We sell small household goods, and customers with wooden and tiled floors ask for something that keeps dust and hair down between cleanings. We need a rolling microfibre mop ball: a battery ball that wanders over a hard floor by itself and wipes it with a shaggy cover.

1. Volume: 100,000 a year.
2. It passes under furniture 130 mm off the floor and is at most 135 mm wide, measured over the pile.
3. Mass with cells: at most 400 g.
4. It runs on AA cells (IEC LR6, up to 14.5 mm across, 49.2 to 50.5 mm long), nine hours to a set. A cell put in backwards does no harm.
5. With fresh cells it rolls at 0.3 m/s on a level hard floor and climbs an 8 degree ramp.
6. It gets away from walls and furniture without help, and rights itself if tipped on its side.
7. One button on the outside starts and stops it, wherever the works inside have come to rest, with at most 6 N. It stops by itself after 15 minutes.
8. It plays tunes, which the user can silence.
9. The user takes the cover off for washing, and puts it back, without tools.
10. The cells can be reached only with a tool, and no fastener comes loose in the hand.
11. Being held, kicked or twisted by hand while running breaks nothing. It survives a fall of 0.75 m from a table onto a hard floor.
12. It works indoors on dry floors, among lint and hair, which must stay out of the works.
13. We mould, machine and assemble in house. Our regular suppliers cover castings, forgings, pressings, sheet metal, turned parts, springs, rubber, extrusions, textiles and sewing, electronics, motors, plating and packaging.

## Design

**What the floor asks of the drive**

The pile sets the outside at 121 mm wide and 116 mm high, so the axle rides 58 mm above the floor. My estimate for the pieces with cells is 361 g. On the 8 degree ramp the ball needs 0.361 kg × 9.81 × 58 mm × sin 8° = 0.029 N m about its axle, before the pile's drag. The harder cases are abuse: a hand that twists the ball, a knock of 40 N on the works, and the fall from a table.

**A hanging weight instead of a car inside**

A small car running inside the shell would be simple, but it drives only while its wheels touch the wall. Tumbled onto its back it needs a sprung mast or more wheels. I choose a pendulum. An axle is fixed to the shell, and a frame with motor, cells and weight hangs from it. The motor climbs round a gear on the axle and lifts the frame, whose weight rolls the shell on. At a wall the frame goes over the top, and its fall throws the ball back on a new heading, with no sensor. Everything electric rides on the frame, so no wire crosses the turning joint.

**Three cells, and a weight below them**

At 1.1 W and 4.5 V the mean current is 0.24 A, or 2.2 Ah in nine hours, which is about what an alkaline AA holds. Two cells would have to give 3.3 Ah each, so I use three. They lie along the axle on an arc of 23 mm radius below it.

Without ballast the frame would weigh about 146 g with its centre some 7 mm under the axle: 0.01 N m, enough for a 4 degree slope. A zinc die casting of 90 g, between 33.2 and 43.4 mm from the axle, brings the frame to 236 g at 17.7 mm. That gives 0.236 × 9.81 × 17.7 mm = 0.041 N m, or about 12 degrees. The casting clears the shell by about 2 mm as it goes round.

**180 to 1 in two meshes**

The brief's 0.3 m/s is 49 rpm at the axle. I aim at 80 rpm free, since the motor slows under load, and the size 130 motor turns at 14,400. Spur pairs of 8 and 40 teeth give 5 to 1 each, so three pairs reach only 125 and a fourth is needed. A single-start worm on 36 teeth, then one such pair, gives 180 and lets the motor lie across the frame. The price is friction: the worm passes about 45% of the power.

At stall the axle gets 1.9 mN m × 180 × 0.42 = 0.144 N m. Lifting the frame level takes 28% of that, so the axle still turns at about 57 rpm, or 0.35 m/s at 58 mm. The worm and the axle gear are acetal and the compound gear between them is nylon, so unlike plastics meet in both places. All are moulded.

**A clutch, because the worm can't be driven backwards**

The worm's lead angle is 4.8 degrees, so it locks. A 40 N knock on the ballast, 38 mm from the axle, is 1.5 N m, or 127 N on a tooth at 12 mm radius. On a face of 4.5 mm at module 0.6, with a form factor of 0.29, that is about 160 MPa, and acetal yields near 65.

The axle gear is therefore free on the axle, and a spring holds it on twelve 45 degree ridges of a plate pressed on the axle's knurl. The spring is 7.25 mm short of its free length and pushes with 18.6 N. At 7.1 mm radius and a greased friction of 0.18 the gear rides out at 18.6 × 7.1 mm × 1.18 / 0.82 = 0.19 N m, above stall and far below the teeth's limit. Without friction it would slip at 0.13 N m, below stall, so the grease has to be proved.

**Axle and shell against the fall**

I estimate about 1 kN in an unpadded fall, which bends the axle with 11 to 14 N m. At 38 HRC, with a yield near 1,060 MPa, a 5 mm axle would begin to bend at 12.3 mm³ × 1,060 = 13 N m, and I can't put a figure on what pile and foam take off the blow. So the axle is 5.5 mm thick and begins to bend at 16.3 mm³ × 1,060 = 17 N m. Soft wire at 400 MPa would bend at 6.5, so it is headed from bolt steel and hardened. Heading also raises the 8.5 mm flange that takes the frame's thrust toward the button and seats the clutch spring. The frame turns on two acetal bushes.

The shell is two ABS halves, 100 mm across with 2 mm walls. One grips the axle. The other screws on with one and a half turns of a 3 mm pitch thread, and 24 shallow flutes on each half give the fingers a grip. The frame is also two ABS mouldings, parted in the plane of the motor's axis, so that the motor with its worm drops into open ribs and the compound gear onto its pin.

**A button that finds the switch at any angle**

The switch is on the frame and the button on the shell, and one turns past the other. I put the button on the axle's line. Its two legs push a collar along the axle, and the collar's 17 mm flange presses the switch wherever that stands. The button moves 3 mm and the collar 2.5. The return spring ends at 2.7 N and the switch takes 2 N, together 4.7 N.

**The cover**

Four gores of pile cloth butt at their seams, so that each seam stands proud only by the 1 mm tape under it. A 15 cm zip, with the free lips beyond it, opens the mouth to 325 mm round. The shell is 314 round, and about 321 over the foam rings. Foam rings at the poles guard the button and are meant to tip the ball back onto its rolling band.

**Wiring, assembly and service**

Three pairs of leads, for cells, motor and speaker, end in plugs of four, three and two ways. The cells' plug is too wide for the other sockets, and all three go home in only one order. The controller, so far only in the circuit notes and not in the model, holds the timer and tunes. It cuts the supply after 15 minutes, or after a second above 0.38 A.

Most of the assembly runs from one side. Gear pin, gears, motor and axle go into the frame's back. The front closes over them with four screws, and the ballast's two screws pass through the front into the back as well. Board, cover and collar follow. The axle is pressed into its shell half, and then come cells, door, second half and cover.

To change cells the user takes off the cover, unscrews the shell by hand and loosens two captive screws. The sound switch stands beside the cell door.

**Check against the brief**

1. Volume: the processes suit 100,000 a year, as the main plastic parts are moulded, the contacts stamped and the ballast die-cast; the hours of moulding and assembly are still to be worked out.
2. Size: met, 121 mm wide of the 135 allowed, and 116 high under furniture at 130.
3. Mass: not shown yet; the specification is 342 g and my piece-by-piece estimate 361, under a tenth below the limit of 400, so the first ball must be weighed.
4. Cells: size met, as the bay is 15.0 mm wide at its narrowest, has room for a length of 50.7, and still presses the shortest cell with 1.2 N. The circuit notes give the board a reverse-cell guard, but one reversed cell among three still leaves about 1.5 V the right way round, and the two good cells could charge the reversed one until it leaks or bursts. So two moulded ribs beside each plus contact stand 0.8 mm above it: they let a nub through, which is at least 1 mm high, and hold a flat end off, so that the circuit stays open. The contact's own leaf passes under that flat end with only 0.1 to 0.4 mm to spare by my estimate, and a reversed cell of the full 50.5 mm bends the leaf at its other end about 4% past yield. The leaves therefore need less preload or a harder temper, and then a reversed cell is to be tested in each of the three places. Whether the shortest nubs still touch is to be tested. Nine hours is to be tested too, as it uses all that a good cell holds.
5. Speed and ramp: 0.35 m/s and about 12 degrees by calculation; both to be tested with the pile's drag and slip.
6. Escape and righting: to be tested. At rest the ball stays on its side: its centre of mass is 0.236 × 17.7 / 0.361 = 11.6 mm off the axle, inside the foam ring's 13 mm edge. Either the rings get a rounded face that bears nearer the axle, or the swing of the running frame must be shown to tip it. A wedged ball doesn't stall; its frame goes round until the timer stops it.
7. Button and timer: 4.7 N, to be tested through the cloth. The 15 minute stop is the controller's task and is to be tested with its program.
8. Tunes: speaker and sound switch are there, the controller has yet to be placed on the board; to be tested with the program and through the pile. Silencing them means opening the ball.
9. Cover: no tool is needed, but the mouth has only about 4 mm to spare over the foam rings, so pulling it on and off is to be tested.
10. Cell access: met; the door opens only with a screwdriver, and each door screw is kept in the door by a washer.
11. Abuse: the clutch covers twisting and knocks, subject to the friction test. A push of the frame toward the drive half meets the pressed clutch plate 0.05 mm before the sleeve that should take it, so that press fit is to be tested too. The fall is to be tested: the upper estimate is 14 N m and the axle begins to bend at 17, so its margin doesn't hang on pile and foam.
12. Dust: to be tested. The gears sit in a box whose slot for the leads lies under the board cover, the rim is threaded and the sound holes are meshed, but there are no seals, and the slots for the button's legs are open under the cloth.
13. Making: moulding and assembly stay in house, and the regular suppliers cover the casting, axle, springs, contacts, board, motor and sewn cover. Foam isn't on their list, so a source for the rings must be settled.

design.py (build123d, millimetres) builds the pieces and their assembly, and ends with product, the parts list, where each made piece names the folder of its shop programs. Its other words: bodies: what moves as one, the first standing still; joins: how the copies of a body hold; joints: a tree, each at 0 in the pose drawn; holds_by: the pair that keeps a setting, or hand, or load; flexible: thin and springy; stops: copies that meet at the end of a range; couples: gears, screws, belts and cables; followers: pushed along until they touch; rolls: how it runs on the floor; springs: their two ends; cables: drawn only; order: each copy with the way it comes from, and how far; show: about six seconds of the product at work; spins: how it spins; along: threaded on before the wire is fixed; in_place: wound, tied or threaded where it sits; yearly: how many are made in a year; spec: the ratings, loads, sizes and flows of such a product; lead: screwed in along its way; drives: what moves each axis. Part 1 of 2:

FILE: design.py
"""Rolling microfibre mop ball: a pendulum ball in a shaggy cover.

Pieces are drawn in the ball's own frame: origin at its centre, Z along the axle toward the button, Y up.
"""
import functools
import math
import random

from build123d import *


# ---- Ball and cover
BALL_WIDTH, BALL_HEIGHT = 121, 116
AXLE_HEIGHT, OVALITY = BALL_HEIGHT / 2, 0.98  # the pile lies a little flatter above and below
FULLNESS, SAG = 2.2, 2  # the soft pile sags: its lower half is a superellipse, this much fuller at the flanks
COVER_TURN = 4  # the mouth lies this far from the lowest line
GORES, CLOTH = 4, 1
COVER_R = 49.8  # inside of the cloth; it is made smaller than the shell, and the zip draws it tight
SEAM, TAPE_T = 6, 1  # the gores butt, so that the ball rolls evenly; each is stitched this far onto a tape or the zip
MOUTH_END = 30  # the pile parts along the zip from the button to this angle from the crown, and lies over the rest
PULL, PULL_NECK = (5, 3, 1), 0.6  # the zip's pull is parked on the button's ring, off the rolling band
LOCKS, LOCK_KINDS, STRANDS = 2400, 5, 4
STRAND_REACH, STRAND_WIDTH, STRAND_PITCH, STRAND_CURL = 7.5, 1.2, 1.2, 1.1
GOLDEN_ANGLE = 180 * (3 - math.sqrt(5))  # from one lock to the next
PILE_STEP, PILE_SCATTER = 0.25, 1.6  # locks differ in height, in these steps and by this much
SWIRL, SWIRL_SIZE, RUFFLE = 60, 4.5, 50  # the lay wanders by so many degrees over so many mm, and each lock by so many more
CREASE_W, CREASE_GAP, CREASE_LEAN = 7.5, 3.4, 0.12  # the pile is brushed along the mouth from this far, and parts there
RING_D, RING_BORE, RING_T = 26, 19, 4  # EVA locating rings at the poles; a thumb with cloth on it enters the bore

# ---- Shell
SHELL_R, SHELL_WALL, POLE_Z = 50, 2, 48
RIM_Z, SPIGOT_Z, SPIGOT_BORE = -3.5, 4.8, 91.8
THREAD_D, THREAD_PITCH, THREAD_DEPTH, THREAD_TURNS = 96, 3, 0.8, 1.5
THREAD_ROOT, THREAD_CREST, THREAD_START, THREAD_PLAY = 2.2, 0.7, -2.1, 0.2
THREAD_RAMP, THREAD_ROUND = 35, 0.5  # a round-crested bottle thread: its bearing flank lies at this angle to the axis, and strips off the core
FLUTES, FLUTE_R, FLUTE_DEPTH, FLUTE_LATITUDE = 24, 2.5, 0.5, 28  # a grip for the fingers on each half
HUB_D, HUB_Z, HUB_RIBS = 10, -35.3, 6
VENT_R, VENT_D, MESH_D, MESH_T = 18, 6, 10, 0.3  # a sound hole between each two ribs, shut against dust by a mesh on the inside
CUP_BORE, CUP_FLOOR_Z, CUP_WALL, CUP_FLOOR_T = 14.2, 41, 1.5, 2
SEAT_D, SEAT_Z, SEAT_MOUTH = 9, 32.5, 7.2  # the loose end of the axle finds its blind seat through a cone

# ---- Axle, button and collar
AXLE_D, AXLE_START, AXLE_END = 5.5, -45.5, 39.5
AXLE_HRC = 38  # it begins to yield at 17 N m and folds at 29; a fall of 0.75 m, unpadded, asks 11 to 14, as the hub clamps it or not
FLANGE_D, FLANGE_T = 8.5, 1.5  # upset on the axle: it takes the frame's thrust toward the button, and seats the clutch spring
RUNNING_BORE, SLIP = AXLE_D + 0.2, 0.15
KNURL_BORE, PRESS = AXLE_D - 0.05, 0.03  # rolling raises the knurls' crests 0.15 more; they are drawn at the wire's size
BUSH_D, BUSH_L, BUSH_NOSE_D, BUSH_NOSE_L = 8, 3.4, 6.8, 0.8
BUSH_PLAY, BUSH_CHAMFER, GATE_FLAT = 0.04, 0.2, 0.5  # the gate's stub stays within a flat of this depth, clear of the pocket
BUSH_FLAT_Y = GATE_FLAT - (BUSH_D - BUSH_PLAY) / 2
LIP_D, LIP_BORE, LIP_H = 9.4, 7, 0.5  # staked over the bush's shoulder
SPACER_D, SPACER_L, END_PLAY = 8, 15, 0.25
CLIP_GROOVE, CLIP_D, CLIP_T = 4, 9, 0.7  # E-clip DIN 6799, size 4
BUTTON_D, BUTTON_Z, BUTTON_T, BUTTON_RIM = 14, POLE_Z + RING_T - 0.5, 2, 2  # sunk 0.5 in its foam ring
BUTTON_TRAVEL, BUTTON_SLACK = 3, 0.5  # the plunger gets 2.5, or 1.8 with all play and tilt against it; its switch makes by 1.3
LEG_W, LEG_T, LEG_SLIT, BARB = 4, 1.1, 1.4, 0.6  # a leg is so wide at the skirts' edge, and tapers toward its barb
SPRING_D, SPRING_WIRE, SPRING_COILS, SPRING_FREE, SPRING_PILOT = 7, 0.5, 4, 11, 1.2
COLLAR_D, COLLAR_T, COLLAR_SLEEVE_D, COLLAR_L = 17, 1.5, 7.4, 12.5  # its sleeve lands on the frame as the switch bottoms

# ---- Moulding and screws
WALL, RIB, DRAFT, FINE_DRAFT, LEAD_IN, CORNER = 1.6, 1.2, 1, 0.6, 0.4, 0.6
WALL_R, ROOT_R = WALL / 2, WALL / 4  # inside corners between walls, and at the roots of ribs
SHUT_OFF = 3  # an edge leans so much where cavity and core shut on each other along it
SCREW_D, SCREW_SHORT, SCREW_LONG, PILOT, SCREW_HOLE, BOSS_D = 2.3, 10, 12, 1.8, 2.6, 5  # thread-forming
PEG_D, PEG_HOLE, STAKE_D, STAKE_H = 1.6, 1.8, 2.8, 0.7
MARK, MARK_W, MARK_H = 4, 0.8, 0.3  # raised plus and minus signs that show which end of each cell is up

# ---- Gears, greased, 36 x 40 / 8 = 180 to 1
WORM_MODULE, WORM_PITCH_D, WORM_L, WHEEL_TEETH, WHEEL_FACE = 0.5, 6, 9, 36, 3.5
MODULE, PINION_TEETH, GEAR_TEETH, SHIFT, GEAR_FACE = 0.6, 8, 40, 0.35, 4.5
PRESSURE_ANGLE, BACKLASH = 20, 0.07  # each wheel's teeth are so much thinner
GEAR_Z, GEAR_WEB, GEAR_HUB_D, GEAR_HUB_Z, GEAR_HUB_FLOOR = 4.7, 1.8, 10.7, 1.7, 1.4
GEAR_CENTRES = MODULE * (PINION_TEETH + GEAR_TEETH) / 2
WORM_CENTRES = (WORM_MODULE * WHEEL_TEETH + WORM_PITCH_D) / 2
WORM_LEAD = math.pi * WORM_MODULE
PIN_D, PIN_Z, PIN_L, PIN_Y, PIN_POINT, PIN_KNURL = 2, -13, 26, 4, 0.3, (1, 6)
PIN_AT = (-math.sqrt(GEAR_CENTRES**2 - PIN_Y**2), PIN_Y)

# ---- Overload clutch, greased
# A spring of 19 N holds the axle gear on the ridges of a plate. They ride out, either way round, at 0.19 N m (0.24 dry):
# over the motor's stall torque of 0.145, and a third of the 0.6 at which the gear's teeth yield.
RIDGES, RIDGE_R, RIDGE_W, RIDGE_FLANK, CLUTCH_LIFT, CLUTCH_GAP = 12, (5.6, 8.6), 2, 45, 0.6, 0.1
PLATE_D, PLATE_T, PLATE_HUB_D, PLATE_HUB_Z = 17.8, 1.6, 7.9, 3.4
CLUTCH_SPRING_D, CLUTCH_WIRE, CLUTCH_COILS, CLUTCH_FREE = 8.1, 0.9, 6, 19.9

# ---- Size 130 motor with a long shaft, along X
JOINT_Z = -4  # the frame's halves meet in the plane of the motor's axis
MOTOR_D, MOTOR_FLATS, MOTOR_L, MOTOR_CAP_L = 20.1, 15.1, 25, 5
NOSE_D, NOSE_L, TAIL_D, TAIL_L, SHAFT_D, SHAFT_L = 6.15, 1.7, 10, 2.3, 2, 20
WORM_BORE = SHAFT_D - 0.08
TAG_X, TAG_Y, TAG_H = 23.5, 4, 2
MOTOR_X, MOTOR_Y = PIN_AT[0] + 10.5, PIN_Y + WORM_CENTRES
CRADLE_T, MOTOR_PLAY, SHAFT_REST_X = 1.4, 0.1, -21.8

# ---- Cells (IEC LR6) and contacts
CELL_D, CELL_L, NUB_D, NUB_H = 14.3, 50.3, 5.1, 1.2
CELL_R, CELL_ANGLE = 23, 39  # three cells on an arc under the axle
BAY_W, BAY_Z = 15.8, 26.5  # width at the joint; floor and door lie this far from the middle
MOUTH_W = 15.6
STRIP_T, STRIP_W, STRIP_BEND = 0.25, 6, 1.2
PEG_X, PEG_Y, PAD_RIM = -3.9, 4, 1.6  # the stake heads keep 4.2 from the pad's middle; a 5.5 nub on the thinnest cell reaches 4
LEAF_ROOT, LEAF_TOUCH, LEAF_TIP, LEAF_TIP_ANGLE = 3, 17.4, 1.5, 25
LEAF_PRELOAD = 1.9  # 2.9 N and 660 MPa; the shortest cell, 49.2, still gets 1.2 N
LEAF_RISE = 2 * BAY_Z - CELL_L - 2 * STRIP_T
STOP_H, STOP_L, STOP_Y = 2, 5, 4.6  # ribs stop a cell 0.45 further down, with its leaf at 820 MPa of the 965 at which it yields
GUARD_X, GUARD_H = 2.5, 1.05  # ribs beside each plus contact let a nub through, and hold the flat end of a reversed cell 0.8 off
MINUS_ROOT, MINUS_PEGS, MINUS_EYE, TAB_W = 7.2, [(-4, 0), (1.6, 0)], (-1.2, 13.2), 3  # it flexes from its peg, as long as the others
TERMINAL_Z = BAY_Z - LEAF_RISE - 2 * STRIP_T  # seat of the plus terminal
TERMINAL_TOUCH, TERMINAL_SCREW, TERMINAL_PEG, TERMINAL_EYE, EYE_D = (1.6, -11.3), (7, -9.6), (-2.6, -8.6), (11.2, -8.2), 1.2
WINDOW_W, WINDOW_X = STRIP_W + 0.8, (MINUS_ROOT, LEAF_TOUCH + 2.8)
DOOR_T, DOOR_R, DOOR_EDGE, DOOR_RIM, DOOR_SCREW, DOOR_RIB_Y, DOOR_MARK_Y = 2, 33.3, -9.1, 2.5, (24.8, -13.4), -20.6, -15
CAPTIVE_D, CAPTIVE_PITCH, CAPTIVE_L, CAPTIVE_THREAD, CAPTIVE_WAIST = 2.5, 0.45, 10, 4, 1.8  # M2.5 with a waisted shank
KEEPER_D, KEEPER_T = 4.4, 0.5  # a washer on the waist keeps the screw in the door
INSERT_D, INSERT_L, INSERT_BOSS_D = 3.5, 4, 7
INSERT_HOLE = 3.1  # as moulded, at its floor; the hot insert melts the wall into its knurl
INSERT_Z = BAY_Z - CAPTIVE_THREAD - KEEPER_T  # sunk, so that each screw comes free without lifting the door

# ---- Frame
BOX_X, BOX_TOP, BOX_BOTTOM, BOX_TOP_R, BOX_BOTTOM_R = 29, 29.4, -19.6, 8, 3.5
FLOOR_Z, LID_Z = -16.5, 10  # inside faces
BEARING_D, BEARING_Z = 10.6, (-20, -12.7)
BUSH_Z = (BEARING_Z[1], LID_Z - BUSH_NOSE_L)  # the noses are the thrust faces
EAR_D, EAR_T, EAR_OUT, EAR_BOSS_L, EAR_SPIGOT = 7.6, 3, 3.8, 8, 1.2
SIDE_EAR_Y, TOP_EAR_X, BALLAST_EAR = 0, 13, (26.7, -23.5)
SPEAKER_D, SPEAKER_RIM, SPEAKER_H, MAGNET_D, SPEAKER_AT = 20, 2.2, 4, 11, (9.2, 15)
GRILLE_D, GRILLE_PITCH = 3.4, 5.4
GRIP_L, GRIP_GAP, GRIP_H = 3, 0.8, 5  # pairs of ribs pinch the leads, clear of the gears and the turning shell
MINUS_GRIP, SIDE_GRIP, SPEAKER_GRIP = (24.5, -8.4), (BOX_X + 0.6, -8.4), (16, -1)
WAY_X, WAY_Y = (18.8, 24.6), (1, 22)  # the motor's and speaker's leads rise through this slot in the lid
BALLAST_R, BALLAST_Z, BALLAST_ANGLE, BALLAST_EDGE = (33.2, 43.4), (-16, 14), 41, 2
POCKETS, POCKET_W, POCKET_ANGLE, POCKET_DRAFT, BALLAST_WEB, LUG_T, LUG_D = 6, 3.8, 3.8, 1.6, 3, 3, 6.4

# ---- Board and what stands on it
BOARD_X, BOARD_Y, BOARD_Z, BOARD_T, BOARD_R = (-24, 18), (-4.8, 25), 14, 1.6, 3
BOARD_TOP = BOARD_Z + BOARD_T
BOARD_SCREWS, BOARD_PEG, BOARD_PEG_D, BOARD_PILOT_D = [(-20, 1.3), (7.5, 20.3)], (-20, 21), 2, 7.8
SWITCH_AT, SWITCH_W, SWITCH_H, PLUNGER_Z = (0, 8.2), 8, 8.5, BOARD_TOP + 13.5
PLUNGER, SWITCH_PINS, SWITCH_TRAVEL = (3, 2.6), (5.4, 2.5), 2.5
SLIDE_AT, SLIDE, SLIDE_KNOB, SLIDE_KNOB_H, SLIDE_TRAVEL, SLIDE_PITCH = (-14.5, 8.5), (8.6, 3.8, 3.6), 1.5, 10, 2, 2.5
SOCKET_X, SOCKET_Y, SOCKET_W, SOCKET_H, PLUG_H, PLUG_PITCH = 14.4, (-0.9, 7.7, 16), 3.5, 4.5, 5.6, 1.5  # JST ZH: cells, speaker, motor
SOCKET_WAYS = (4, 2, 3)  # no two alike, and the cells' plug is too wide for the others; each lead takes ways 1 and 2, about SOCKET_Y
COVER_X, COVER_Y, COVER_TOP_R, COVER_BOTTOM_R, COVER_Z, COVER_DRAFT = 27.6, (-7.1, 28), 6, 3, 27.6, 2
WELL_D, NOTCH_X, NOTCH, COVER_MARK_Y = 5, 21, (4.4, 2.6), -2.2
WIRE_D = 0.9  # 28 AWG

LID_TOP = LID_Z + WALL
COLLAR_Z = PLUNGER_Z + COLLAR_T
SPRING_FITTED = BUTTON_Z - BUTTON_T - CUP_FLOOR_Z
FLANGE_Z = (BUSH_Z[0] + END_PLAY, BUSH_Z[0] + END_PLAY + FLANGE_T)
CLUTCH_FITTED = GEAR_HUB_Z - FLANGE_Z[1]


# ---------------------------------------------------------------- features that many pieces share
def polar(radius, angle):
    return radius * math.cos(math.radians(angle)), radius * math.sin(math.radians(angle))


def lean(depth, draft=DRAFT):
    return abs(depth) * math.tan(math.radians(draft))


def level(z, at=(0, 0), way=1):
    return Plane((*at, z), x_dir=(1, 0, 0), z_dir=(0, 0, way))


def post(at, z0, z1, d, draft=FINE_DRAFT, mode=Mode.ADD):
    """A boss or a cored hole from z0 to z1, d across at z1 and wider toward z0."""
    with Locations(Plane((*at, z0), x_dir=(0, 1, 0), z_dir=(0, 0, z1 - z0))):
        if draft:
            Cone(d / 2 + lean(z1 - z0, draft), d / 2, abs(z1 - z0), align=UPRIGHT, mode=mode)
        else:
            Cylinder(d / 2, abs(z1 - z0), align=UPRIGHT, mode=mode)


def hole(at, z0, z1, d, draft=0, mouths=()):
    """A cored hole, with a lead-in at each of the heights in mouths."""
    post(at, z0, z1, d, draft, Mode.SUBTRACT)
    for z in mouths:
        wide = d + 2 * lean(z - z1, draft)
        post(at, z, z + math.copysign(LEAD_IN, (z0 + z1) / 2 - z), wide - 0.02, 45, Mode.SUBTRACT)


def rise(outline, z0, z1, draft=DRAFT, mode=Mode.ADD, corner=0):
    """Extrudes an outline from z0 to z1, narrowing by the draft; corner rounds its edge at z1."""
    way = math.copysign(1, z1 - z0)
    prism = extrude(outline.moved(Pos(0, 0, z0)), abs(z1 - z0), (0, 0, way), mode=Mode.PRIVATE)
    if draft:
        prism = prism.solid().draft(prism.faces().sort_by(Axis.Z)[1:-1], level(z0, way=way), draft)
    if corner:
        prism = prism.fillet(corner, prism.faces().sort_by(Axis.Z, reverse=way < 0)[-1].edges())
    add(prism, mode=mode)


def rib(xs, ys, z0, z1, draft=FINE_DRAFT, mode=Mode.ADD):
    """A drafted rib or pocket from z0 to z1 that spans xs and ys at z0."""
    with BuildSketch() as root:
        with Locations((sum(xs) / 2, sum(ys) / 2)):
            Rectangle(abs(xs[1] - xs[0]), abs(ys[1] - ys[0]))
    rise(root.sketch, z0, z1, draft, mode)


def round_inside(part, radius):
    """Fillets every sharp inside corner that the part has so far."""
    sides = {}
    for face in part.faces():
        for edge in face.edges():
            sides.setdefault(edge, []).append((face.normal_at(edge @ 0.5), edge % 0.5))
    fillet([edge for edge, pair in sides.items() if pair[0][0].cross(pair[-1][0]).dot(pair[0][1]) < -0.5], radius)


def stake(at, z, way, staked):
    """A peg through a contact strip; it is moulded long and melted down to a head."""
    post(at, z, z + way * (STRIP_T + STAKE_H * (1 if staked else (STAKE_D / PEG_D) ** 2)), PEG_D, 0)
    if staked:
        post(at, z + way * STRIP_T, z + way * (STRIP_T + STAKE_H), STAKE_D, 0)


def mark(at, z, plus):
    """A raised minus sign, or a plus sign."""
    for wide, high in ((MARK, MARK_W), (MARK_W, MARK))[:1 + plus]:
        rib((at[0] - wide / 2, at[0] + wide / 2), (at[1] - high / 2, at[1] + high / 2), z, z + MARK_H, 10)


def lead_grip(at, z, way):
    """Two ribs along X; a lead is pressed in between them."""
    for side in (-1, 1):
        rib((at[0] - GRIP_L / 2, at[0] + GRIP_L / 2), [at[1] + side * (GRIP_GAP / 2 + out) for out in (0, RIB)], z, z + way * GRIP_H)


def turned(*corners, mode=Mode.ADD):
    """Revolves an outline of (r, z) corners about Z."""
    with BuildSketch(Plane.XZ) as section:
        with BuildLine():
            Polyline(*corners, close=True)
        make_face()
    revolve(section.sketch, Axis.Z, mode=mode)


UPRIGHT = (Align.CENTER, Align.CENTER, Align.MIN)
AXIS = (0, 0)
CELLS = [polar(CELL_R, -90 + k * CELL_ANGLE) for k in (-1, 0, 1)]
EARS = [((s * (BOX_X + EAR_OUT), SIDE_EAR_Y), 90 + s * 90) for s in (-1, 1)] + [((s * TOP_EAR_X, BOX_TOP + EAR_OUT), 270) for s in (-1, 1)]
BALLAST_EARS = [((s * BALLAST_EAR[0], BALLAST_EAR[1]), 90 + s * 65) for s in (-1, 1)]  # each with the way to its wall
DOOR_SCREWS = [(s * DOOR_SCREW[0], DOOR_SCREW[1]) for s in (-1, 1)]
CLIP_Z = COLLAR_Z


def strip_seat(start, toward, z, way):
    """Where a contact strip lies: its pad at start, its leaf pointing toward, and rising this way along Z."""
    return Plane((*start, z), x_dir=(toward[0] - start[0], toward[1] - start[1], 0), z_dir=(0, 0, way))


# The current runs from the minus terminal up the right cell, down the middle one and up the left one to the plus terminal.
MINUS_SEAT = strip_seat(CELLS[1], CELLS[2], -BAY_Z - WALL - STRIP_T, 1)
FLOOR_SEAT = strip_seat(CELLS[1], CELLS[0], -BAY_Z, 1)
DOOR_SEATS = [strip_seat(CELLS[2], CELLS[1], BAY_Z, -1), strip_seat(CELLS[0], TERMINAL_TOUCH, BAY_Z, -1)]
BRIDGE_PEGS = [(PEG_X, side * PEG_Y) for side in (-1, 1)]


def along(seat, x, y=0):
    point = seat.from_local_coords((x, y))
    return point.X, point.Y


def cell_stops(seat, z, way, x=math.dist(CELLS[0], CELLS[1]), height=STOP_H):
    """A rib to each side of a contact strip, under the end of a cell; as a rule the cell that the leaf presses on."""
    for side in (-1, 1):
        with BuildSketch() as root:
            with Locations(Pos(*along(seat, x, side * STOP_Y)) * Rot(0, 0, math.degrees(math.atan2(seat.x_dir.Y, seat.x_dir.X)))):
                Rectangle(STOP_L, RIB)
        rise(root.sketch, z, z + way * height)


# ---------------------------------------------------------------- cover
def cloth_line(lift):
    """Corners (r, z) of the cloth's lie, lift above its inside: where it leaves the shell, the ring's edge, the tip."""
    edge = Vector(RING_D / 2, POLE_Z + RING_T)
    latitude = math.degrees(math.atan2(edge.Y, edge.X) - math.acos(COVER_R / edge.length))
    corner = (edge.X + lift * math.tan(math.radians(90 - latitude) / 2), edge.Y + lift)
    return [polar(COVER_R + lift, latitude), corner, (0, edge.Y + lift)]


def cloth_layer(low, high, arc, start=0):
    """What lies between two heights over the cloth's inside, from pole to pole, over this arc about Z."""
    with BuildPart(mode=Mode.PRIVATE) as layer:
        with BuildSketch(Plane.XZ.rotated((0, 0, start))):
            with BuildLine():
                inner, outer = cloth_line(low), cloth_line(high)
                RadiusArc((COVER_R + low, 0), inner[0], -COVER_R - low)
                Polyline(*inner, *reversed(outer))
                RadiusArc(outer[0], (COVER_R + high, 0), COVER_R + high)
                mirror(about=Plane.XZ)
            make_face()
        revolve(axis=Axis.Z, revolution_arc=arc)
    return layer.part


def between_seams(margin):
    """The room that keeps this far from both seams of a gore."""
    with BuildPart(mode=Mode.PRIVATE) as room:
        with Locations((margin, margin, 0)):
            Box(BALL_WIDTH, BALL_WIDTH, BALL_WIDTH, align=(Align.MIN, Align.MIN, Align.CENTER))
    return room.part


def make_gore():
    """One of four panels of pile cloth, drawn as its knit backing. Both edges rise onto the tapes that they are stitched to."""
    with BuildPart() as gore:
        add(cloth_layer(0, CLOTH + TAPE_T, 360 / GORES))
        add(cloth_layer(-1, TAPE_T, 180, -45) - between_seams(SEAM), mode=Mode.SUBTRACT)
        add(cloth_layer(CLOTH, CLOTH + TAPE_T + 1, 180, -45) & between_seams(SEAM + CLOTH), mode=Mode.SUBTRACT)
    return gore.part


def seam_band(start):
    """A band under the seam on +X, from this far off one pole to as far off the other."""
    add(cloth_layer(0, TAPE_T, 180, -90))
    with Locations((start, 0, 0)):
        Box(BALL_WIDTH, 2 * SEAM - 0.2, BALL_WIDTH, align=(Align.MIN, Align.CENTER, Align.CENTER), mode=Mode.INTERSECT)


def make_seam_tape():
    with BuildPart() as tape:
        seam_band(SEAM)
    return tape.part


def make_zip():
    """Concealed coil zip from the crown to the button's ring, shut. The lips beyond it part over the button; the mouth opens
    to 325 round, for a shell of 314."""
    top = POLE_Z + RING_T + TAPE_T
    with BuildPart() as band:
        seam_band(0)
        rib((-1, RING_BORE / 2), (-SEAM, SEAM), top + 1, 0, 0, Mode.SUBTRACT)
        rib((RING_BORE / 2, RING_D / 2 - 1), (-PULL_NECK / 2, PULL_NECK / 2), top, top + CLOTH, 0)
        rib((RING_D / 2 - PULL[0], RING_D / 2), (-PULL[1] / 2, PULL[1] / 2), top + CLOTH, top + CLOTH + PULL[2], 0)
    return band.part


def make_ring():
    """Foam ring: it tips the ball back onto its rolling band, and guards and marks the button."""
    with BuildPart() as ring:
        with BuildSketch():
            Circle(RING_D / 2)
            Circle(RING_BORE / 2, mode=Mode.SUBTRACT)
        extrude(amount=RING_T)
    return ring.part


@functools.cache
def lock(height, kind):
    """A lock of strands that rise from one stitch at the origin and fall over toward +X; the first one's tip is the highest."""
    dice, strands = random.Random(kind), []
    curl = STRAND_CURL * (kind - (LOCK_KINDS - 1) / 2)
    for k in range(STRANDS):
        side = ((k + kind) % STRANDS - (STRANDS - 1) / 2) * STRAND_PITCH
        reach, top = STRAND_REACH * (dice.uniform(0.8, 1.15) if k else 1), height - (dice.uniform(0.5, 1.6) if k else 0)
        way = [((0, side / 6, 0.3), 0.6), ((0.2 * reach, 0.7 * side, 0.56 * top), 1.3), ((0.6 * reach, side - curl / 4, 0.8 * top - 0.2), 0.8)]
        with BuildPart() as strand:
            for centre, share in way:
                with BuildSketch(Plane(centre, x_dir=(1, 0, -1.2), z_dir=(1.2, 0, 1))):
                    RegularPolygon(share * STRAND_WIDTH / math.sqrt(3), 3)
            loft([*strand.pending_faces, Vertex(reach, side + curl + dice.uniform(-0.8, 0.8), top)], ruled=True, clean=False)
        strands.append(strand.solid())
    return strands


def on_cloth(way, lift=CLOTH):
    """The point of the cloth's outside that lies this way from the centre; it stands higher over the tapes."""
    leave, corner, _ = cloth_line(lift)
    across, along = math.hypot(way.X, way.Y), abs(way.Z)
    reach = COVER_R + lift
    if along * reach > leave[1]:
        reach = min(corner[1] / along, reach**2 / (across * leave[0] + along * leave[1]))
    to_seam = reach * min(abs(way.dot(ACROSS_MOUTH)), abs(way.cross(ACROSS_MOUTH).Z))
    return on_cloth(way, CLOTH + TAPE_T) if lift == CLOTH and to_seam < SEAM + CLOTH else way * reach


@functools.cache
def lock_corners(height, kind):
    return [tuple(corner) for strand in lock(height, kind) for corner in strand.vertices() if corner.Z > height / 2]


def within_outline(seat, corners):
    """The ball's outline is a sphere of its width, a little oval, fuller below, and pressed flat to its height."""
    for corner in corners:
        x, y, z = seat.from_local_coords(corner)
        power = FULLNESS if y < 0 else 2
        if math.hypot(x, z) ** power + abs(y / OVALITY) ** power > (BALL_WIDTH / 2) ** power or abs(y) > AXLE_HEIGHT:
            return False
    return True


def lying(way, lay, turn=0):
    """A place on the cloth, with X along the lay."""
    return Plane(Plane(on_cloth(way), x_dir=lay - way * way.dot(lay), z_dir=way).location * Rot(0, 0, turn))


ACROSS_MOUTH = Vector(*polar(1, -COVER_TURN), 0)


def by_mouth(place, within):
    """Whether a place on the cloth lies this near to the crease over the zip."""
    end = COVER_R * math.sin(math.radians(MOUTH_END)) if place.Z < 0 else RING_BORE / 2
    return abs(place.dot(ACROSS_MOUTH)) < within and place.Y < within - end


def make_pile():
    """Shaggy microfibre yarn, in locks spread evenly over the gores. It swirls up from the mouth, where it leans into a crease."""
    dice, strands = random.Random(1), []
    for k in range(LOCKS):
        z = 1 - (2 * k + 1) / LOCKS
        way = Vector(*polar(math.sqrt(1 - z * z), k * GOLDEN_ANGLE), z)
        u, v, w = on_cloth(way) / SWIRL_SIZE
        turn = SWIRL * (math.sin(u + math.sin(v)) + math.sin(v + math.sin(w)) + math.sin(w + u)) / 1.5 + dice.uniform(-RUFFLE, RUFFLE)
        lay, kind, sunk = Vector(0, 1, 0), dice.randrange(LOCK_KINDS), PILE_SCATTER * dice.random() ** 3
        aside = ACROSS_MOUTH * math.copysign(1, way.dot(ACROSS_MOUTH))
        if by_mouth(on_cloth(way), CREASE_W):
            lay, turn, kind = ACROSS_MOUTH.cross(way) - aside * CREASE_LEAN, turn / 10, LOCK_KINDS // 2
        middle = lying(way, lay, turn)
        root = middle.origin - middle.x_dir * STRAND_REACH * 0.4
        if by_mouth(root, CREASE_GAP):  # stands beside the zip's stitches
            root += aside * (CREASE_GAP - root.dot(aside))
        seat = lying(root.normalized(), middle.x_dir)
        height = PILE_STEP * round((BALL_WIDTH / 2 + SAG - seat.origin.length) / PILE_STEP)
        while not within_outline(seat, lock_corners(height, kind)):
            height -= PILE_STEP
        strands += [strand.moved(seat.location) for strand in lock(height - PILE_STEP * int(sunk / PILE_STEP), kind)]
    return Compound(strands)


# ---------------------------------------------------------------- shell, button, axle
def on_sphere(radius, z):
    return math.sqrt(radius**2 - z**2), z


def helix_ridge(root_r, crest_r, root_w, crest_w, lead, z, turns, skew=0, corner=0):
    """A right-hand ridge that starts on +X at height z, as half turns. Its foot sinks into the wall; its crest lies skew higher, with round corners."""
    foot, sunk = root_r - math.copysign(0.25, crest_r - root_r), 0.25 / abs(crest_r - root_r)
    foot_w, foot_z, crest_z = root_w + (root_w - crest_w) * sunk, z - skew * sunk, z + skew
    with BuildPart(mode=Mode.PRIVATE) as ridge:
        with BuildLine() as path:
            Helix(lead, lead / 2, root_r, center=(0, 0, z))
        with BuildSketch(Plane.XZ) as section:
            with BuildLine():
                Polyline((foot, foot_z - foot_w / 2), (crest_r, crest_z - crest_w / 2), (crest_r, crest_z + crest_w / 2), (foot, foot_z + foot_w / 2), close=True)
            make_face()
            if corner:
                fillet(section.vertices().group_by(Axis.X)[-1 if crest_r > root_r else 0], corner)
        sweep(path=path.wire(), is_frenet=True)
    return [Pos(0, 0, k * lead / 2) * Rot(0, 0, 180 * k) * ridge.part for k in range(round(2 * turns))]


RAMP_RUN = 1 / math.tan(math.radians(THREAD_RAMP))  # of the bearing flank, for each mm of depth
THREAD_SKEW = THREAD_DEPTH * RAMP_RUN - (THREAD_ROOT - THREAD_CREST) / 2


def flutes(way):
    """Shallow grooves along the meridians; they open toward the pole, and so leave the cavity."""
    radius, z = polar(SHELL_R + FLUTE_R - FLUTE_DEPTH, way * FLUTE_LATITUDE)
    with PolarLocations(0, FLUTES, start_angle=180 / FLUTES):
        with Locations(Pos(radius, 0, z) * Rot(0, -way * FLUTE_LATITUDE, 0)):
            Cylinder(FLUTE_R, 20, mode=Mode.SUBTRACT)


def make_drive_shell():
    """The half that the axle is pressed into, with the threaded spigot."""
    inside, core = SHELL_R - SHELL_WALL, THREAD_D / 2 - THREAD_DEPTH
    floor_z = -POLE_Z + SHELL_WALL
    bore = SPIGOT_BORE / 2 - lean(18)
    with BuildPart() as shell:
        with BuildSketch(Plane.XZ):
            with BuildLine():
                blend = (bore, -math.sqrt(inside**2 - bore**2))
                Polyline(on_sphere(inside, floor_z), (0, floor_z), (0, -POLE_Z), on_sphere(SHELL_R, -POLE_Z))
                RadiusArc(on_sphere(SHELL_R, -POLE_Z), on_sphere(SHELL_R, RIM_Z), -SHELL_R)
                Polyline(on_sphere(SHELL_R, RIM_Z), (core, RIM_Z), (core, SPIGOT_Z - 0.3), (core - 0.3, SPIGOT_Z), (SPIGOT_BORE / 2, SPIGOT_Z), blend)
                RadiusArc(blend, on_sphere(inside, floor_z), inside)
            make_face()
        revolve(axis=Axis.Z)
        flutes(-1)
        start = THREAD_START + THREAD_ROOT - RAMP_RUN * (THREAD_DEPTH + THREAD_PLAY) + 0.02  # flank on flank when the rims meet
        for half_turn in helix_ridge(core, THREAD_D / 2, THREAD_ROOT, THREAD_CREST, THREAD_PITCH, start, THREAD_TURNS, THREAD_SKEW, THREAD_ROUND):
            add(half_turn)
        post(AXIS, floor_z, HUB_Z, HUB_D, DRAFT)
        hub_ribs(floor_z, HUB_Z - 2, HUB_D / 2 - 1, HUB_RIBS)
        hole(AXIS, HUB_Z, AXLE_START, KNURL_BORE, mouths=[HUB_Z])
        for k in range(HUB_RIBS):
            hole(polar(VENT_R, k * 360 / HUB_RIBS), -POLE_Z, HUB_Z, VENT_D, DRAFT)
    return shell.part


def make_mesh():
    """A self-adhesive disc, as it lies in the shell's hollow, about -Z."""
    with BuildPart() as mesh:
        with BuildSketch(Plane.XZ):
            Circle(SHELL_R - SHELL_WALL)
            Circle(SHELL_R - SHELL_WALL - MESH_T, mode=Mode.SUBTRACT)
            Rectangle(MESH_D / 2, SHELL_R, align=(Align.MIN, Align.MAX), mode=Mode.INTERSECT)
        revolve(axis=Axis.Z)
    return mesh.part


def hub_ribs(root_z, top_z, inner_r, count):
    """Gussets from a hub out to the shell's wall."""
    way = math.copysign(1, top_z - root_z)
    outer_r, wall_z = on_sphere(SHELL_R - SHELL_WALL / 2, root_z + way * 2.5)
    with BuildPart(mode=Mode.PRIVATE) as gusset:
        rib((inner_r, outer_r + 2), (-RIB / 2 - 0.1, RIB / 2 + 0.1), root_z - way, top_z)
        turned((0, root_z - way), (on_sphere(SHELL_R - SHELL_WALL, root_z)[0], root_z - way / 2), (outer_r, wall_z), (inner_r + 2.5, top_z - way * 0.2), (0, top_z - way * 0.2), mode=Mode.INTERSECT)
    with PolarLocations(0, count, start_angle=180 / count):
        add(gusset.part)


def make_button_shell():
    """The half that the user unscrews to reach the cells. Its hub holds the button and the axle's loose end."""
    inside, bore = SHELL_R - SHELL_WALL, THREAD_D / 2 + THREAD_PLAY
    roof_z, cup_z, ledge_z = POLE_Z - SHELL_WALL, CUP_FLOOR_Z - CUP_FLOOR_T, SPIGOT_Z + 0.3
    with BuildPart() as shell:
        with BuildSketch(Plane.XZ):
            with BuildLine():
                band = polar(SHELL_R, DRAFT)
                Polyline(on_sphere(inside, roof_z), (0, roof_z), (0, POLE_Z), on_sphere(SHELL_R, POLE_Z))
                RadiusArc(on_sphere(SHELL_R, POLE_Z), band, SHELL_R)
                Polyline(band, (band[0] + lean(band[1] - RIM_Z), RIM_Z), (bore + 0.3, RIM_Z), (bore + lean(8), RIM_Z + 0.15), (bore, ledge_z), on_sphere(inside, ledge_z + 0.5))
                RadiusArc(on_sphere(inside, ledge_z + 0.5), on_sphere(inside, roof_z), -inside)
            make_face()
        revolve(axis=Axis.Z)
        flutes(1)
        for half_turn in helix_ridge(bore, bore - THREAD_DEPTH, THREAD_ROOT, THREAD_CREST, THREAD_PITCH, THREAD_START, THREAD_TURNS, -THREAD_SKEW, THREAD_ROUND):
            add(half_turn)
        post(AXIS, roof_z, cup_z, CUP_BORE + 2 * CUP_WALL, DRAFT)
        hub_ribs(roof_z, cup_z + 1, CUP_BORE / 2 + 0.5, 4)
        post(AXIS, cup_z, SEAT_Z, SEAT_D, DRAFT)
        hole(AXIS, POLE_Z, CUP_FLOOR_Z, CUP_BORE, FINE_DRAFT, [POLE_Z])
        post(AXIS, CUP_FLOOR_Z, CUP_FLOOR_Z + SPRING_PILOT, SPRING_D - 2 * SPRING_WIRE - 0.3, 0)  # centres the spring
        hole(AXIS, SEAT_Z, AXLE_END + END_PLAY, AXLE_D + SLIP, FINE_DRAFT)  # its floor stops the axle in a fall on this pole
        turned((0, SEAT_Z), (SEAT_MOUTH / 2, SEAT_Z), (AXLE_D / 2, SEAT_Z + 1.7), (0, SEAT_Z + 1.7), mode=Mode.SUBTRACT)
        rise(leg_slots(), cup_z, CUP_FLOOR_Z, 0, Mode.SUBTRACT)
    return shell.part


def leg_slots():
    with BuildSketch() as slots:
        Circle(CUP_BORE / 2)
        Circle(BUTTON_D / 2 - LEG_T - BARB, mode=Mode.SUBTRACT)
        Rectangle(2 * CUP_BORE, LEG_W + 0.2, mode=Mode.INTERSECT)
    return slots.sketch


def button_windows():
    """What is open beside the button's legs: up to the skirts, and on up the slits that free the legs."""
    under, hook, skirt = BUTTON_Z - BUTTON_T, CUP_FLOOR_Z - CUP_FLOOR_T, CUP_FLOOR_Z + BUTTON_TRAVEL
    edge, slit, root = LEG_W / 2, LEG_W / 2 + LEG_SLIT, under - BUTTON_RIM
    at_barb, closing = edge - lean(skirt - hook, SHUT_OFF), lean(root - skirt, SHUT_OFF)
    with BuildPart(mode=Mode.PRIVATE) as windows:
        with BuildSketch(Plane.YZ):
            with BuildLine():
                foot = (at_barb - lean(hook - COLLAR_Z, FINE_DRAFT), COLLAR_Z)
                Polyline(foot, (SHELL_R, COLLAR_Z), (SHELL_R, skirt), (slit, skirt), (slit - closing, root), (edge + closing, root), (at_barb, hook), close=True)
            make_face()
        extrude(amount=SHELL_R, both=True)
        mirror(about=Plane.XZ)
    return windows.part


def make_button():
    """Two legs snap under the hub's floor and reach down to the collar; two skirts of the full diameter guide it in the cup and stop on that floor."""
    under, hook, foot = BUTTON_Z - BUTTON_T, CUP_FLOOR_Z - CUP_FLOOR_T, COLLAR_Z + BUTTON_SLACK
    r, inner = BUTTON_D / 2, BUTTON_D / 2 - LEG_T
    top_r = r - lean(BUTTON_Z - LEAD_IN - hook, FINE_DRAFT)
    with BuildPart() as button:
        turned((0, under), (inner - 0.2, under), (inner, foot), (r - 0.1, foot), (r, hook - 2.6), (r + BARB, hook - 0.6), (r + BARB, hook), (r, hook), (top_r, BUTTON_Z - LEAD_IN), (top_r - LEAD_IN, BUTTON_Z), (0, BUTTON_Z))
        add(button_windows(), mode=Mode.SUBTRACT)
        post(AXIS, under, under - 1, SPRING_D - 2 * SPRING_WIRE - 0.3, 0)  # centres the spring
        hole(AXIS, under - 1, under, 3.4)
    return button.part


def coil(outer, wire, fitted):
    with BuildPart() as spring:
        post(AXIS, 0, fitted, outer, 0)
        hole(AXIS, 0, fitted, outer - 2 * wire)
    return spring.part


def make_button_spring():
    return coil(SPRING_D, SPRING_WIRE, SPRING_FITTED)


def make_collar():
    """Slides on the axle, so that the button reaches the switch at any angle of the frame."""
    with BuildPart() as collar:
        post(AXIS, PLUNGER_Z, COLLAR_Z, COLLAR_D, 0)
        post(AXIS, PLUNGER_Z, COLLAR_Z - COLLAR_L, COLLAR_SLEEVE_D)
        hole(AXIS, COLLAR_Z - COLLAR_L, COLLAR_Z, AXLE_D + SLIP, FINE_DRAFT, [COLLAR_Z - COLLAR_L])
    return collar.part


PLATE_TOP = BUSH_Z[1] - END_PLAY
KNURLS = [(AXLE_START + 1, HUB_Z - 1), (PLATE_HUB_Z + 0.3, PLATE_TOP - 0.3)]


def axle_outline():
    """Corners (r, z) of the axle as it is headed: pointed ends, and the flange with its eased corners."""
    r, rim, (low, high), ease = AXLE_D / 2, FLANGE_D / 2, FLANGE_Z, 0.1
    flange = [(r, low - ease), (r + ease, low), (rim - 2 * ease, low), (rim, low + 2 * ease), (rim, high - 2 * ease), (rim - 2 * ease, high), (r + ease, high), (r, high + ease)]
    return [(0, AXLE_START), (r - LEAD_IN, AXLE_START), (r, AXLE_START + LEAD_IN), *flange, (r, AXLE_END - LEAD_IN), (r - LEAD_IN, AXLE_END), (0, AXLE_END)]


def make_axle():
    """Knurled under the drive shell's hub and under the clutch plate; grooved for the collar's clip."""
    low, high = CLIP_Z - 0.05, CLIP_Z + CLIP_T
    with BuildPart() as axle:
        turned(*axle_outline())
        turned((CLIP_GROOVE / 2, low), (AXLE_D, low), (AXLE_D, high), (CLIP_GROOVE / 2, high), mode=Mode.SUBTRACT)
    return axle.part


def make_bush():
    """One in each half of the frame, so that the axle runs in acetal."""
    with BuildPart() as bush:
        post(AXIS, -BUSH_NOSE_L, -BUSH_L, BUSH_D - BUSH_PLAY, 0)
        chamfer(bush.edges().sort_by(Axis.Z)[0], BUSH_CHAMFER)
        rib((-BUSH_D / 2, BUSH_D / 2), (-BUSH_D, BUSH_FLAT_Y), 0, -BUSH_L, 0, Mode.SUBTRACT)
        post(AXIS, -BUSH_NOSE_L, 0, BUSH_NOSE_D, 0)
        hole(AXIS, 0, -BUSH_L, RUNNING_BORE, mouths=[-BUSH_L])
    return bush.part


def make_spacer():
    with BuildPart() as spacer:
        post(AXIS, 0, SPACER_L, SPACER_D, FINE_DRAFT)
        hole(AXIS, 0, SPACER_L, RUNNING_BORE, FINE_DRAFT, [0])
    return spacer.part


# ---------------------------------------------------------------- gears and motor
def gear_outline(module, teeth, shift=0.0, backlash=BACKLASH):
    """Involute teeth, the first one on +X."""
    pressure = math.radians(PRESSURE_ANGLE)
    pitch = module * teeth / 2
    base, tip, root = pitch * math.cos(pressure), pitch + module * (1 + shift), pitch - module * (1.25 - shift)
    involute = lambda angle: math.tan(angle) - angle
    half = (math.pi / 2 + 2 * shift * math.tan(pressure) - backlash / module) / teeth + involute(pressure)
    half_at = lambda r: math.degrees(half - involute(math.acos(min(base / r, 1))))
    while math.radians(half_at(tip)) * tip < 0.15 * module:  # keeps a land on the tip
        tip -= 0.02 * module
    low = max(base, root)
    radii = [low + (tip - low) * share for share in (0, 0.12, 0.4, 0.7, 1)]
    step = 360 / teeth
    with BuildLine() as tooth:
        for side in (-1, 1):
            Spline([polar(r, side * half_at(r)) for r in radii])
            if root < low:
                Line(polar(root, side * half_at(low)), polar(low, side * half_at(low)))
        ThreePointArc(*(polar(tip, side * half_at(tip)) for side in (-1, 0, 1)))
        ThreePointArc(polar(root, half_at(low)), polar(root, step / 2), polar(root, step - half_at(low)))
    return Face(Wire([edge.rotate(Axis.Z, k * step) for k in range(teeth) for edge in tooth.edges()]))


PIN_ANGLE = math.degrees(math.atan2(PIN_AT[1], PIN_AT[0]))
GEAR_RIM_D = MODULE * (GEAR_TEETH - 2.5 - 2 * SHIFT) - 2 * WALL
GEAR_WEB_Z = GEAR_Z + GEAR_WEB
PLATE_Z = GEAR_WEB_Z + CLUTCH_GAP
WHEEL_Z = (JOINT_Z - WHEEL_FACE / 2, JOINT_Z + WHEEL_FACE / 2)
COMPOUND_Z = (WHEEL_Z[0], LID_Z - END_PLAY)


def ridges(above, below, longer, mode):
    """The clutch's ring of ridges, or of the grooves that they lie in; their flanks cross the face of the gear's web."""
    half = RIDGE_W / 2 + lean(above, RIDGE_FLANK)
    with BuildPart(mode=Mode.PRIVATE) as ridge:
        rib((RIDGE_R[0] - longer, RIDGE_R[1] + longer), (-half, half), GEAR_WEB_Z + above, GEAR_WEB_Z - below, RIDGE_FLANK)
    with PolarLocations(0, RIDGES):
        add(ridge.part, mode=mode)


def make_axle_gear():
    """Stands still with the shell, and the frame climbs round it. Under an overload it backs off the clutch plate and turns on the axle."""
    floor_z = GEAR_HUB_Z + GEAR_HUB_FLOOR
    with BuildPart() as gear:
        rise(gear_outline(MODULE, GEAR_TEETH, -SHIFT).rotate(Axis.Z, PIN_ANGLE + 180 / GEAR_TEETH), GEAR_Z, GEAR_Z + GEAR_FACE, 0)
        hole(AXIS, GEAR_Z + GEAR_FACE, GEAR_WEB_Z, GEAR_RIM_D, 2 * DRAFT)
        post(AXIS, GEAR_Z, GEAR_HUB_Z, GEAR_HUB_D, DRAFT)
        hole(AXIS, GEAR_WEB_Z, floor_z, PLATE_HUB_D + 0.2, FINE_DRAFT, [GEAR_WEB_Z])
        hole(AXIS, GEAR_HUB_Z, floor_z, RUNNING_BORE, mouths=[GEAR_HUB_Z])
        ridges(0, CLUTCH_LIFT + CLUTCH_GAP, 0.2, Mode.SUBTRACT)
    return gear.part


def make_clutch_plate():
    with BuildPart() as plate:
        post(AXIS, PLATE_Z, PLATE_Z + PLATE_T, PLATE_D, 0)
        post(AXIS, PLATE_Z, PLATE_HUB_Z, PLATE_HUB_D)
        post(AXIS, PLATE_Z + PLATE_T, PLATE_TOP, SPACER_D, DRAFT)
        ridges(CLUTCH_GAP, CLUTCH_LIFT, 0, Mode.ADD)
        hole(AXIS, PLATE_HUB_Z, PLATE_TOP, KNURL_BORE, mouths=[PLATE_HUB_Z])
    return plate.part


def make_clutch_spring():
    return coil(CLUTCH_SPRING_D, CLUTCH_WIRE, CLUTCH_FITTED)


def make_compound_gear():
    """Worm wheel and pinion in one. The wheel's teeth are straight; the backlash takes up the worm's lead."""
    shank_d, shank_z = MODULE * (PINION_TEETH + 2 + 2 * SHIFT) + 0.2, GEAR_Z - CLUTCH_LIFT - 0.6
    with BuildPart() as gear:
        rise(gear_outline(WORM_MODULE, WHEEL_TEETH).rotate(Axis.Z, 180 / WHEEL_TEETH), *WHEEL_Z, 0)
        hole(AXIS, WHEEL_Z[1], WHEEL_Z[1] - 1.5, WORM_MODULE * (WHEEL_TEETH - 2.5) - 2 * WALL, 2 * DRAFT)
        post(AXIS, WHEEL_Z[1] - 1.5, shank_z, shank_d, DRAFT)
        rise(gear_outline(MODULE, PINION_TEETH, SHIFT).rotate(Axis.Z, PIN_ANGLE + 180), shank_z, COMPOUND_Z[1], 0)
        hole(AXIS, *COMPOUND_Z, PIN_D + SLIP, mouths=COMPOUND_Z[:1])
    return gear.part


def pin_outline():
    r = PIN_D / 2
    return [(0, 0), (r - PIN_POINT, 0), (r, PIN_POINT), (r, PIN_L - PIN_POINT), (r - PIN_POINT, PIN_L), (0, PIN_L)]


def make_gear_pin():
    with BuildPart() as pin:
        turned(*pin_outline())
    return pin.part


def make_worm():
    """Single start, right hand, about its own Z; a tooth lies on +X in the middle."""
    root, tip = WORM_PITCH_D / 2 - 1.25 * WORM_MODULE, WORM_PITCH_D / 2 + WORM_MODULE
    width = lambda r: WORM_LEAD / 2 - BACKLASH - 2 * (r - WORM_PITCH_D / 2) * math.tan(math.radians(PRESSURE_ANGLE))
    with BuildPart() as worm:
        post(AXIS, -WORM_L / 2, WORM_L / 2, 2 * root, 0)
        for half_turn in helix_ridge(root, tip, width(root), width(tip), WORM_LEAD, -2.25 * WORM_LEAD, 4.5):
            add(half_turn.rotate(Axis.Z, -90))
        hole(AXIS, -WORM_L / 2, WORM_L / 2, WORM_BORE, mouths=[-WORM_L / 2, WORM_L / 2])
    return worm.part


def make_motor():
    """Can, end cap and solder tags; the front face is at z = 0 and the flats face along Y."""
    with BuildPart() as motor:
        with BuildSketch():
            Circle(MOTOR_D / 2)
            Rectangle(MOTOR_D, MOTOR_FLATS, mode=Mode.INTERSECT)
        extrude(amount=-MOTOR_L)
        post(AXIS, 0, NOSE_L, NOSE_D, 0)
        post(AXIS, -MOTOR_L, -MOTOR_L - TAIL_L, TAIL_D, 0)
        with Locations(*((side * TAG_Y, (MOTOR_FLATS + TAG_H) / 2, -TAG_X) for side in (-1, 1))):
            Box(1.6, TAG_H, 0.4)
        hole(AXIS, -3, -MOTOR_L + MOTOR_CAP_L - 1, 13.2)
        hole(AXIS, NOSE_L, -MOTOR_L - 1, SHAFT_D + 0.06)
    return motor.part

def make_motor_rotor():
    with BuildPart() as rotor:
        post(AXIS, -MOTOR_L - 0.8, SHAFT_L, SHAFT_D, 0)
        post(AXIS, -3.1, -MOTOR_L + MOTOR_CAP_L - 0.9, 4, 0)
        post(AXIS, -5, -17, 12.6, 0)
    return rotor.part


# ---------------------------------------------------------------- frame
def rounded_box(half_x, bottom, top, bottom_r, top_r):
    with BuildSketch() as outline:
        with Locations((0, (bottom + top) / 2)):
            Rectangle(2 * half_x, top - bottom)
        fillet(outline.vertices().group_by(Axis.Y)[-1], top_r)
        fillet(outline.vertices().group_by(Axis.Y)[0], bottom_r)
    return outline.sketch


def box_outline(inset=0):
    return rounded_box(BOX_X - inset, BOX_BOTTOM + inset, BOX_TOP - inset, BOX_BOTTOM_R - inset, BOX_TOP_R - inset)


def bay_outline(width):
    """The kidney that holds the three cells."""
    with BuildSketch() as outline:
        Circle(CELL_R + width / 2)
        Circle(CELL_R - width / 2, mode=Mode.SUBTRACT)
        wedge(CELL_ANGLE)
        with Locations(CELLS[0], CELLS[2]):
            Circle(width / 2)
    return outline.sketch


def wedge(angle):
    """Keeps what lies under the axle, within this angle to either side."""
    Polygon(AXIS, polar(2 * SHELL_R, -90 - angle), polar(2 * SHELL_R, -90 + angle), align=None, mode=Mode.INTERSECT)


def gear_room():
    with BuildSketch() as room:
        add(box_outline(WALL))
        add(bay_outline(BAY_W + 2 * WALL), mode=Mode.SUBTRACT)
    return room.sketch


def ear_outline(at, way):
    with BuildSketch() as ear:
        with Locations(Pos(*at) * Rot(0, 0, way)):
            Circle(EAR_D / 2)
            Rectangle(EAR_OUT + 1.4, EAR_D, align=(Align.MIN, Align.CENTER))
    return ear.sketch


def fin(at, way, length, z0, z1):
    """A rib that starts at a point and runs this way."""
    with BuildSketch() as root:
        with Locations(Pos(*at) * Rot(0, 0, way)):
            Rectangle(length, RIB + 0.35, align=(Align.MIN, Align.CENTER))
    rise(root.sketch, z0, z1, FINE_DRAFT)


def cell_guides(z0, z1):
    for side in (-1, 1):
        way = -90 + side * CELL_ANGLE / 2
        fin(polar(CELL_R + 2.4, way), way, BAY_W / 2 - 1.9, z0, z1)


def seat(x, d, top):
    """A round-bottomed slot for a boss or the shaft of the motor, through the rib at x; its sides are a lead-in."""
    flare = lean(top - JOINT_Z, 5)
    with BuildSketch(Plane((x, MOTOR_Y, JOINT_Z), x_dir=(0, 1, 0), z_dir=(1, 0, 0))) as slot:
        with BuildLine():
            high = abs(top - JOINT_Z)
            CenterArc(AXIS, d / 2, 180, 180)
            Polyline((d / 2, 0), (d / 2 + flare, high), (-d / 2 - flare, high), (-d / 2, 0))
        make_face()
    extrude(slot.sketch, CRADLE_T, both=True, mode=Mode.SUBTRACT)


def bush_seat(nose_z, way, staked):
    """A pocket for a bush whose nose points this way; its lip is moulded upright and melted down over the shoulder."""
    shoulder, spread = nose_z - way * BUSH_NOSE_L, (LIP_D**2 - LIP_BORE**2) / (LIP_D**2 - BUSH_D**2)
    top = shoulder + way * LIP_H * (1 if staked else spread)
    post(AXIS, shoulder, top, LIP_D, 0)
    hole(AXIS, shoulder, top, LIP_BORE if staked else BUSH_D)
    hole(AXIS, shoulder, nose_z - way * BUSH_L, BUSH_D)


def minus_window():
    with BuildSketch() as window:
        with Locations(Pos(*along(MINUS_SEAT, sum(WINDOW_X) / 2)) * Rot(0, 0, CELL_ANGLE / 2)):
            RectangleRounded(WINDOW_X[1] - WINDOW_X[0], WINDOW_W, 0.8)
    return window.sketch


GRILLE = [SPEAKER_AT] + [(SPEAKER_AT[0] + x, SPEAKER_AT[1] + y) for x, y in (polar(GRILLE_PITCH, 60 * k) for k in range(6))]


def make_frame_back(staked=True):
    """Carries motor, gear pin, speaker, the floor of the cell bay and the bosses of all six ears."""
    with BuildPart() as back:
        rise(box_outline(), JOINT_Z, FLOOR_Z - WALL, corner=WALL_R + WALL)
        rise(bay_outline(BAY_W + 2 * WALL), JOINT_Z, -BAY_Z - WALL, corner=WALL_R + WALL)
        round_inside(back, WALL_R)
        for at, way in EARS + BALLAST_EARS:
            rise(ear_outline(at, way), JOINT_Z, JOINT_Z - WALL)
            post(at, JOINT_Z - WALL, JOINT_Z - EAR_BOSS_L, BOSS_D - 0.2, DRAFT)
            fin(at, way, EAR_OUT + 1, JOINT_Z - WALL, JOINT_Z - EAR_BOSS_L + 1)
        post(AXIS, FLOOR_Z - WALL, BEARING_Z[0], SPACER_D + 0.4, DRAFT)
        round_inside(back, CORNER)
        rise(gear_room(), JOINT_Z, FLOOR_Z, mode=Mode.SUBTRACT)
        rise(bay_outline(BAY_W), JOINT_Z, -BAY_Z, mode=Mode.SUBTRACT)
        round_inside(back, WALL_R)

        # ribs and bosses; the motor's cradle has a rib each for nose, tail and shaft end, and the speaker's ring carries its flat
        wall_y, top, flat_z = BOX_TOP - WALL / 2, JOINT_Z + 3, JOINT_Z - MOTOR_FLATS / 2 - MOTOR_PLAY / 2
        cradle = [(MOTOR_X - MOTOR_PLAY - CRADLE_T / 2, NOSE_D, MOTOR_Y - 7, wall_y), (MOTOR_X + MOTOR_L + MOTOR_PLAY + CRADLE_T / 2, TAIL_D, MOTOR_Y - 10, wall_y - 0.3), (SHAFT_REST_X, SHAFT_D + 0.1, MOTOR_Y - 3.4, wall_y - 0.1)]
        for x, _, start, end in cradle:
            rib((x - CRADLE_T / 2, x + CRADLE_T / 2), (start, end), FLOOR_Z, JOINT_Z)
        cell_guides(-BAY_Z, JOINT_Z)
        post(AXIS, FLOOR_Z, BUSH_Z[0] - BUSH_NOSE_L, BEARING_D, DRAFT)
        post(PIN_AT, FLOOR_Z, COMPOUND_Z[0] - END_PLAY, BOSS_D)
        round_inside(back, ROOT_R)
        post(SPEAKER_AT, FLOOR_Z, flat_z, SPEAKER_D + 0.4 + 2 * RIB)
        round_inside(back, ROOT_R / 2)  # the ring stands close to the wall

        # screws, axle bearing and gear pin
        for at, _ in EARS + BALLAST_EARS:
            post(at, JOINT_Z, JOINT_Z + EAR_SPIGOT, BOSS_D - 0.6, 8)  # locates the front
            hole(at, JOINT_Z + EAR_SPIGOT, JOINT_Z - EAR_BOSS_L, PILOT - 0.1, FINE_DRAFT, [JOINT_Z + EAR_SPIGOT])
        bush_seat(BUSH_Z[0], 1, staked)
        hole(AXIS, BUSH_Z[0] - BUSH_L, BEARING_Z[0], RUNNING_BORE + 0.3, DRAFT)
        hole(PIN_AT, COMPOUND_Z[0] - END_PLAY, PIN_Z, PIN_D - PRESS, mouths=[COMPOUND_Z[0] - END_PLAY])
        hole(PIN_AT, PIN_Z, FLOOR_Z, 1.2, DRAFT)

        # seats of motor and speaker
        thin = CRADLE_T / 2 - lean(JOINT_Z - FLOOR_Z, FINE_DRAFT)
        for x, d, start, _ in cradle:
            rib((x - thin, x + thin), (start + CRADLE_T / 2 - thin, MOTOR_Y + d / 2 + 3), JOINT_Z, top)
            seat(x, d + MOTOR_PLAY, top)
        hole(SPEAKER_AT, flat_z, FLOOR_Z, SPEAKER_D + 0.3, FINE_DRAFT)
        rib((SPEAKER_AT[0] - 2.5, SPEAKER_AT[0] + 2.5), (SPEAKER_AT[1] - 12.2, SPEAKER_AT[1] - 9), flat_z, FLOOR_Z + SPEAKER_RIM, DRAFT, Mode.SUBTRACT)
        for at in GRILLE:
            hole(at, FLOOR_Z, FLOOR_Z - WALL, GRILLE_D)

        # contacts, the stops that spare their leaves, and the leads' grips
        lead_grip(MINUS_GRIP, FLOOR_Z - WALL, -1)
        lead_grip(SPEAKER_GRIP, FLOOR_Z, 1)
        rise(minus_window(), ROOT_R - BAY_Z, -BAY_Z - WALL, 0, Mode.SUBTRACT)
        for strip in (FLOOR_SEAT, MINUS_SEAT):
            cell_stops(strip, -BAY_Z, 1)
        cell_stops(FLOOR_SEAT, -BAY_Z, 1, GUARD_X, GUARD_H)
        for peg in BRIDGE_PEGS:
            stake(along(FLOOR_SEAT, *peg), -BAY_Z, 1, staked)
        for peg in MINUS_PEGS:
            stake(along(MINUS_SEAT, *peg), -BAY_Z - WALL, -1, staked)
    return back.part
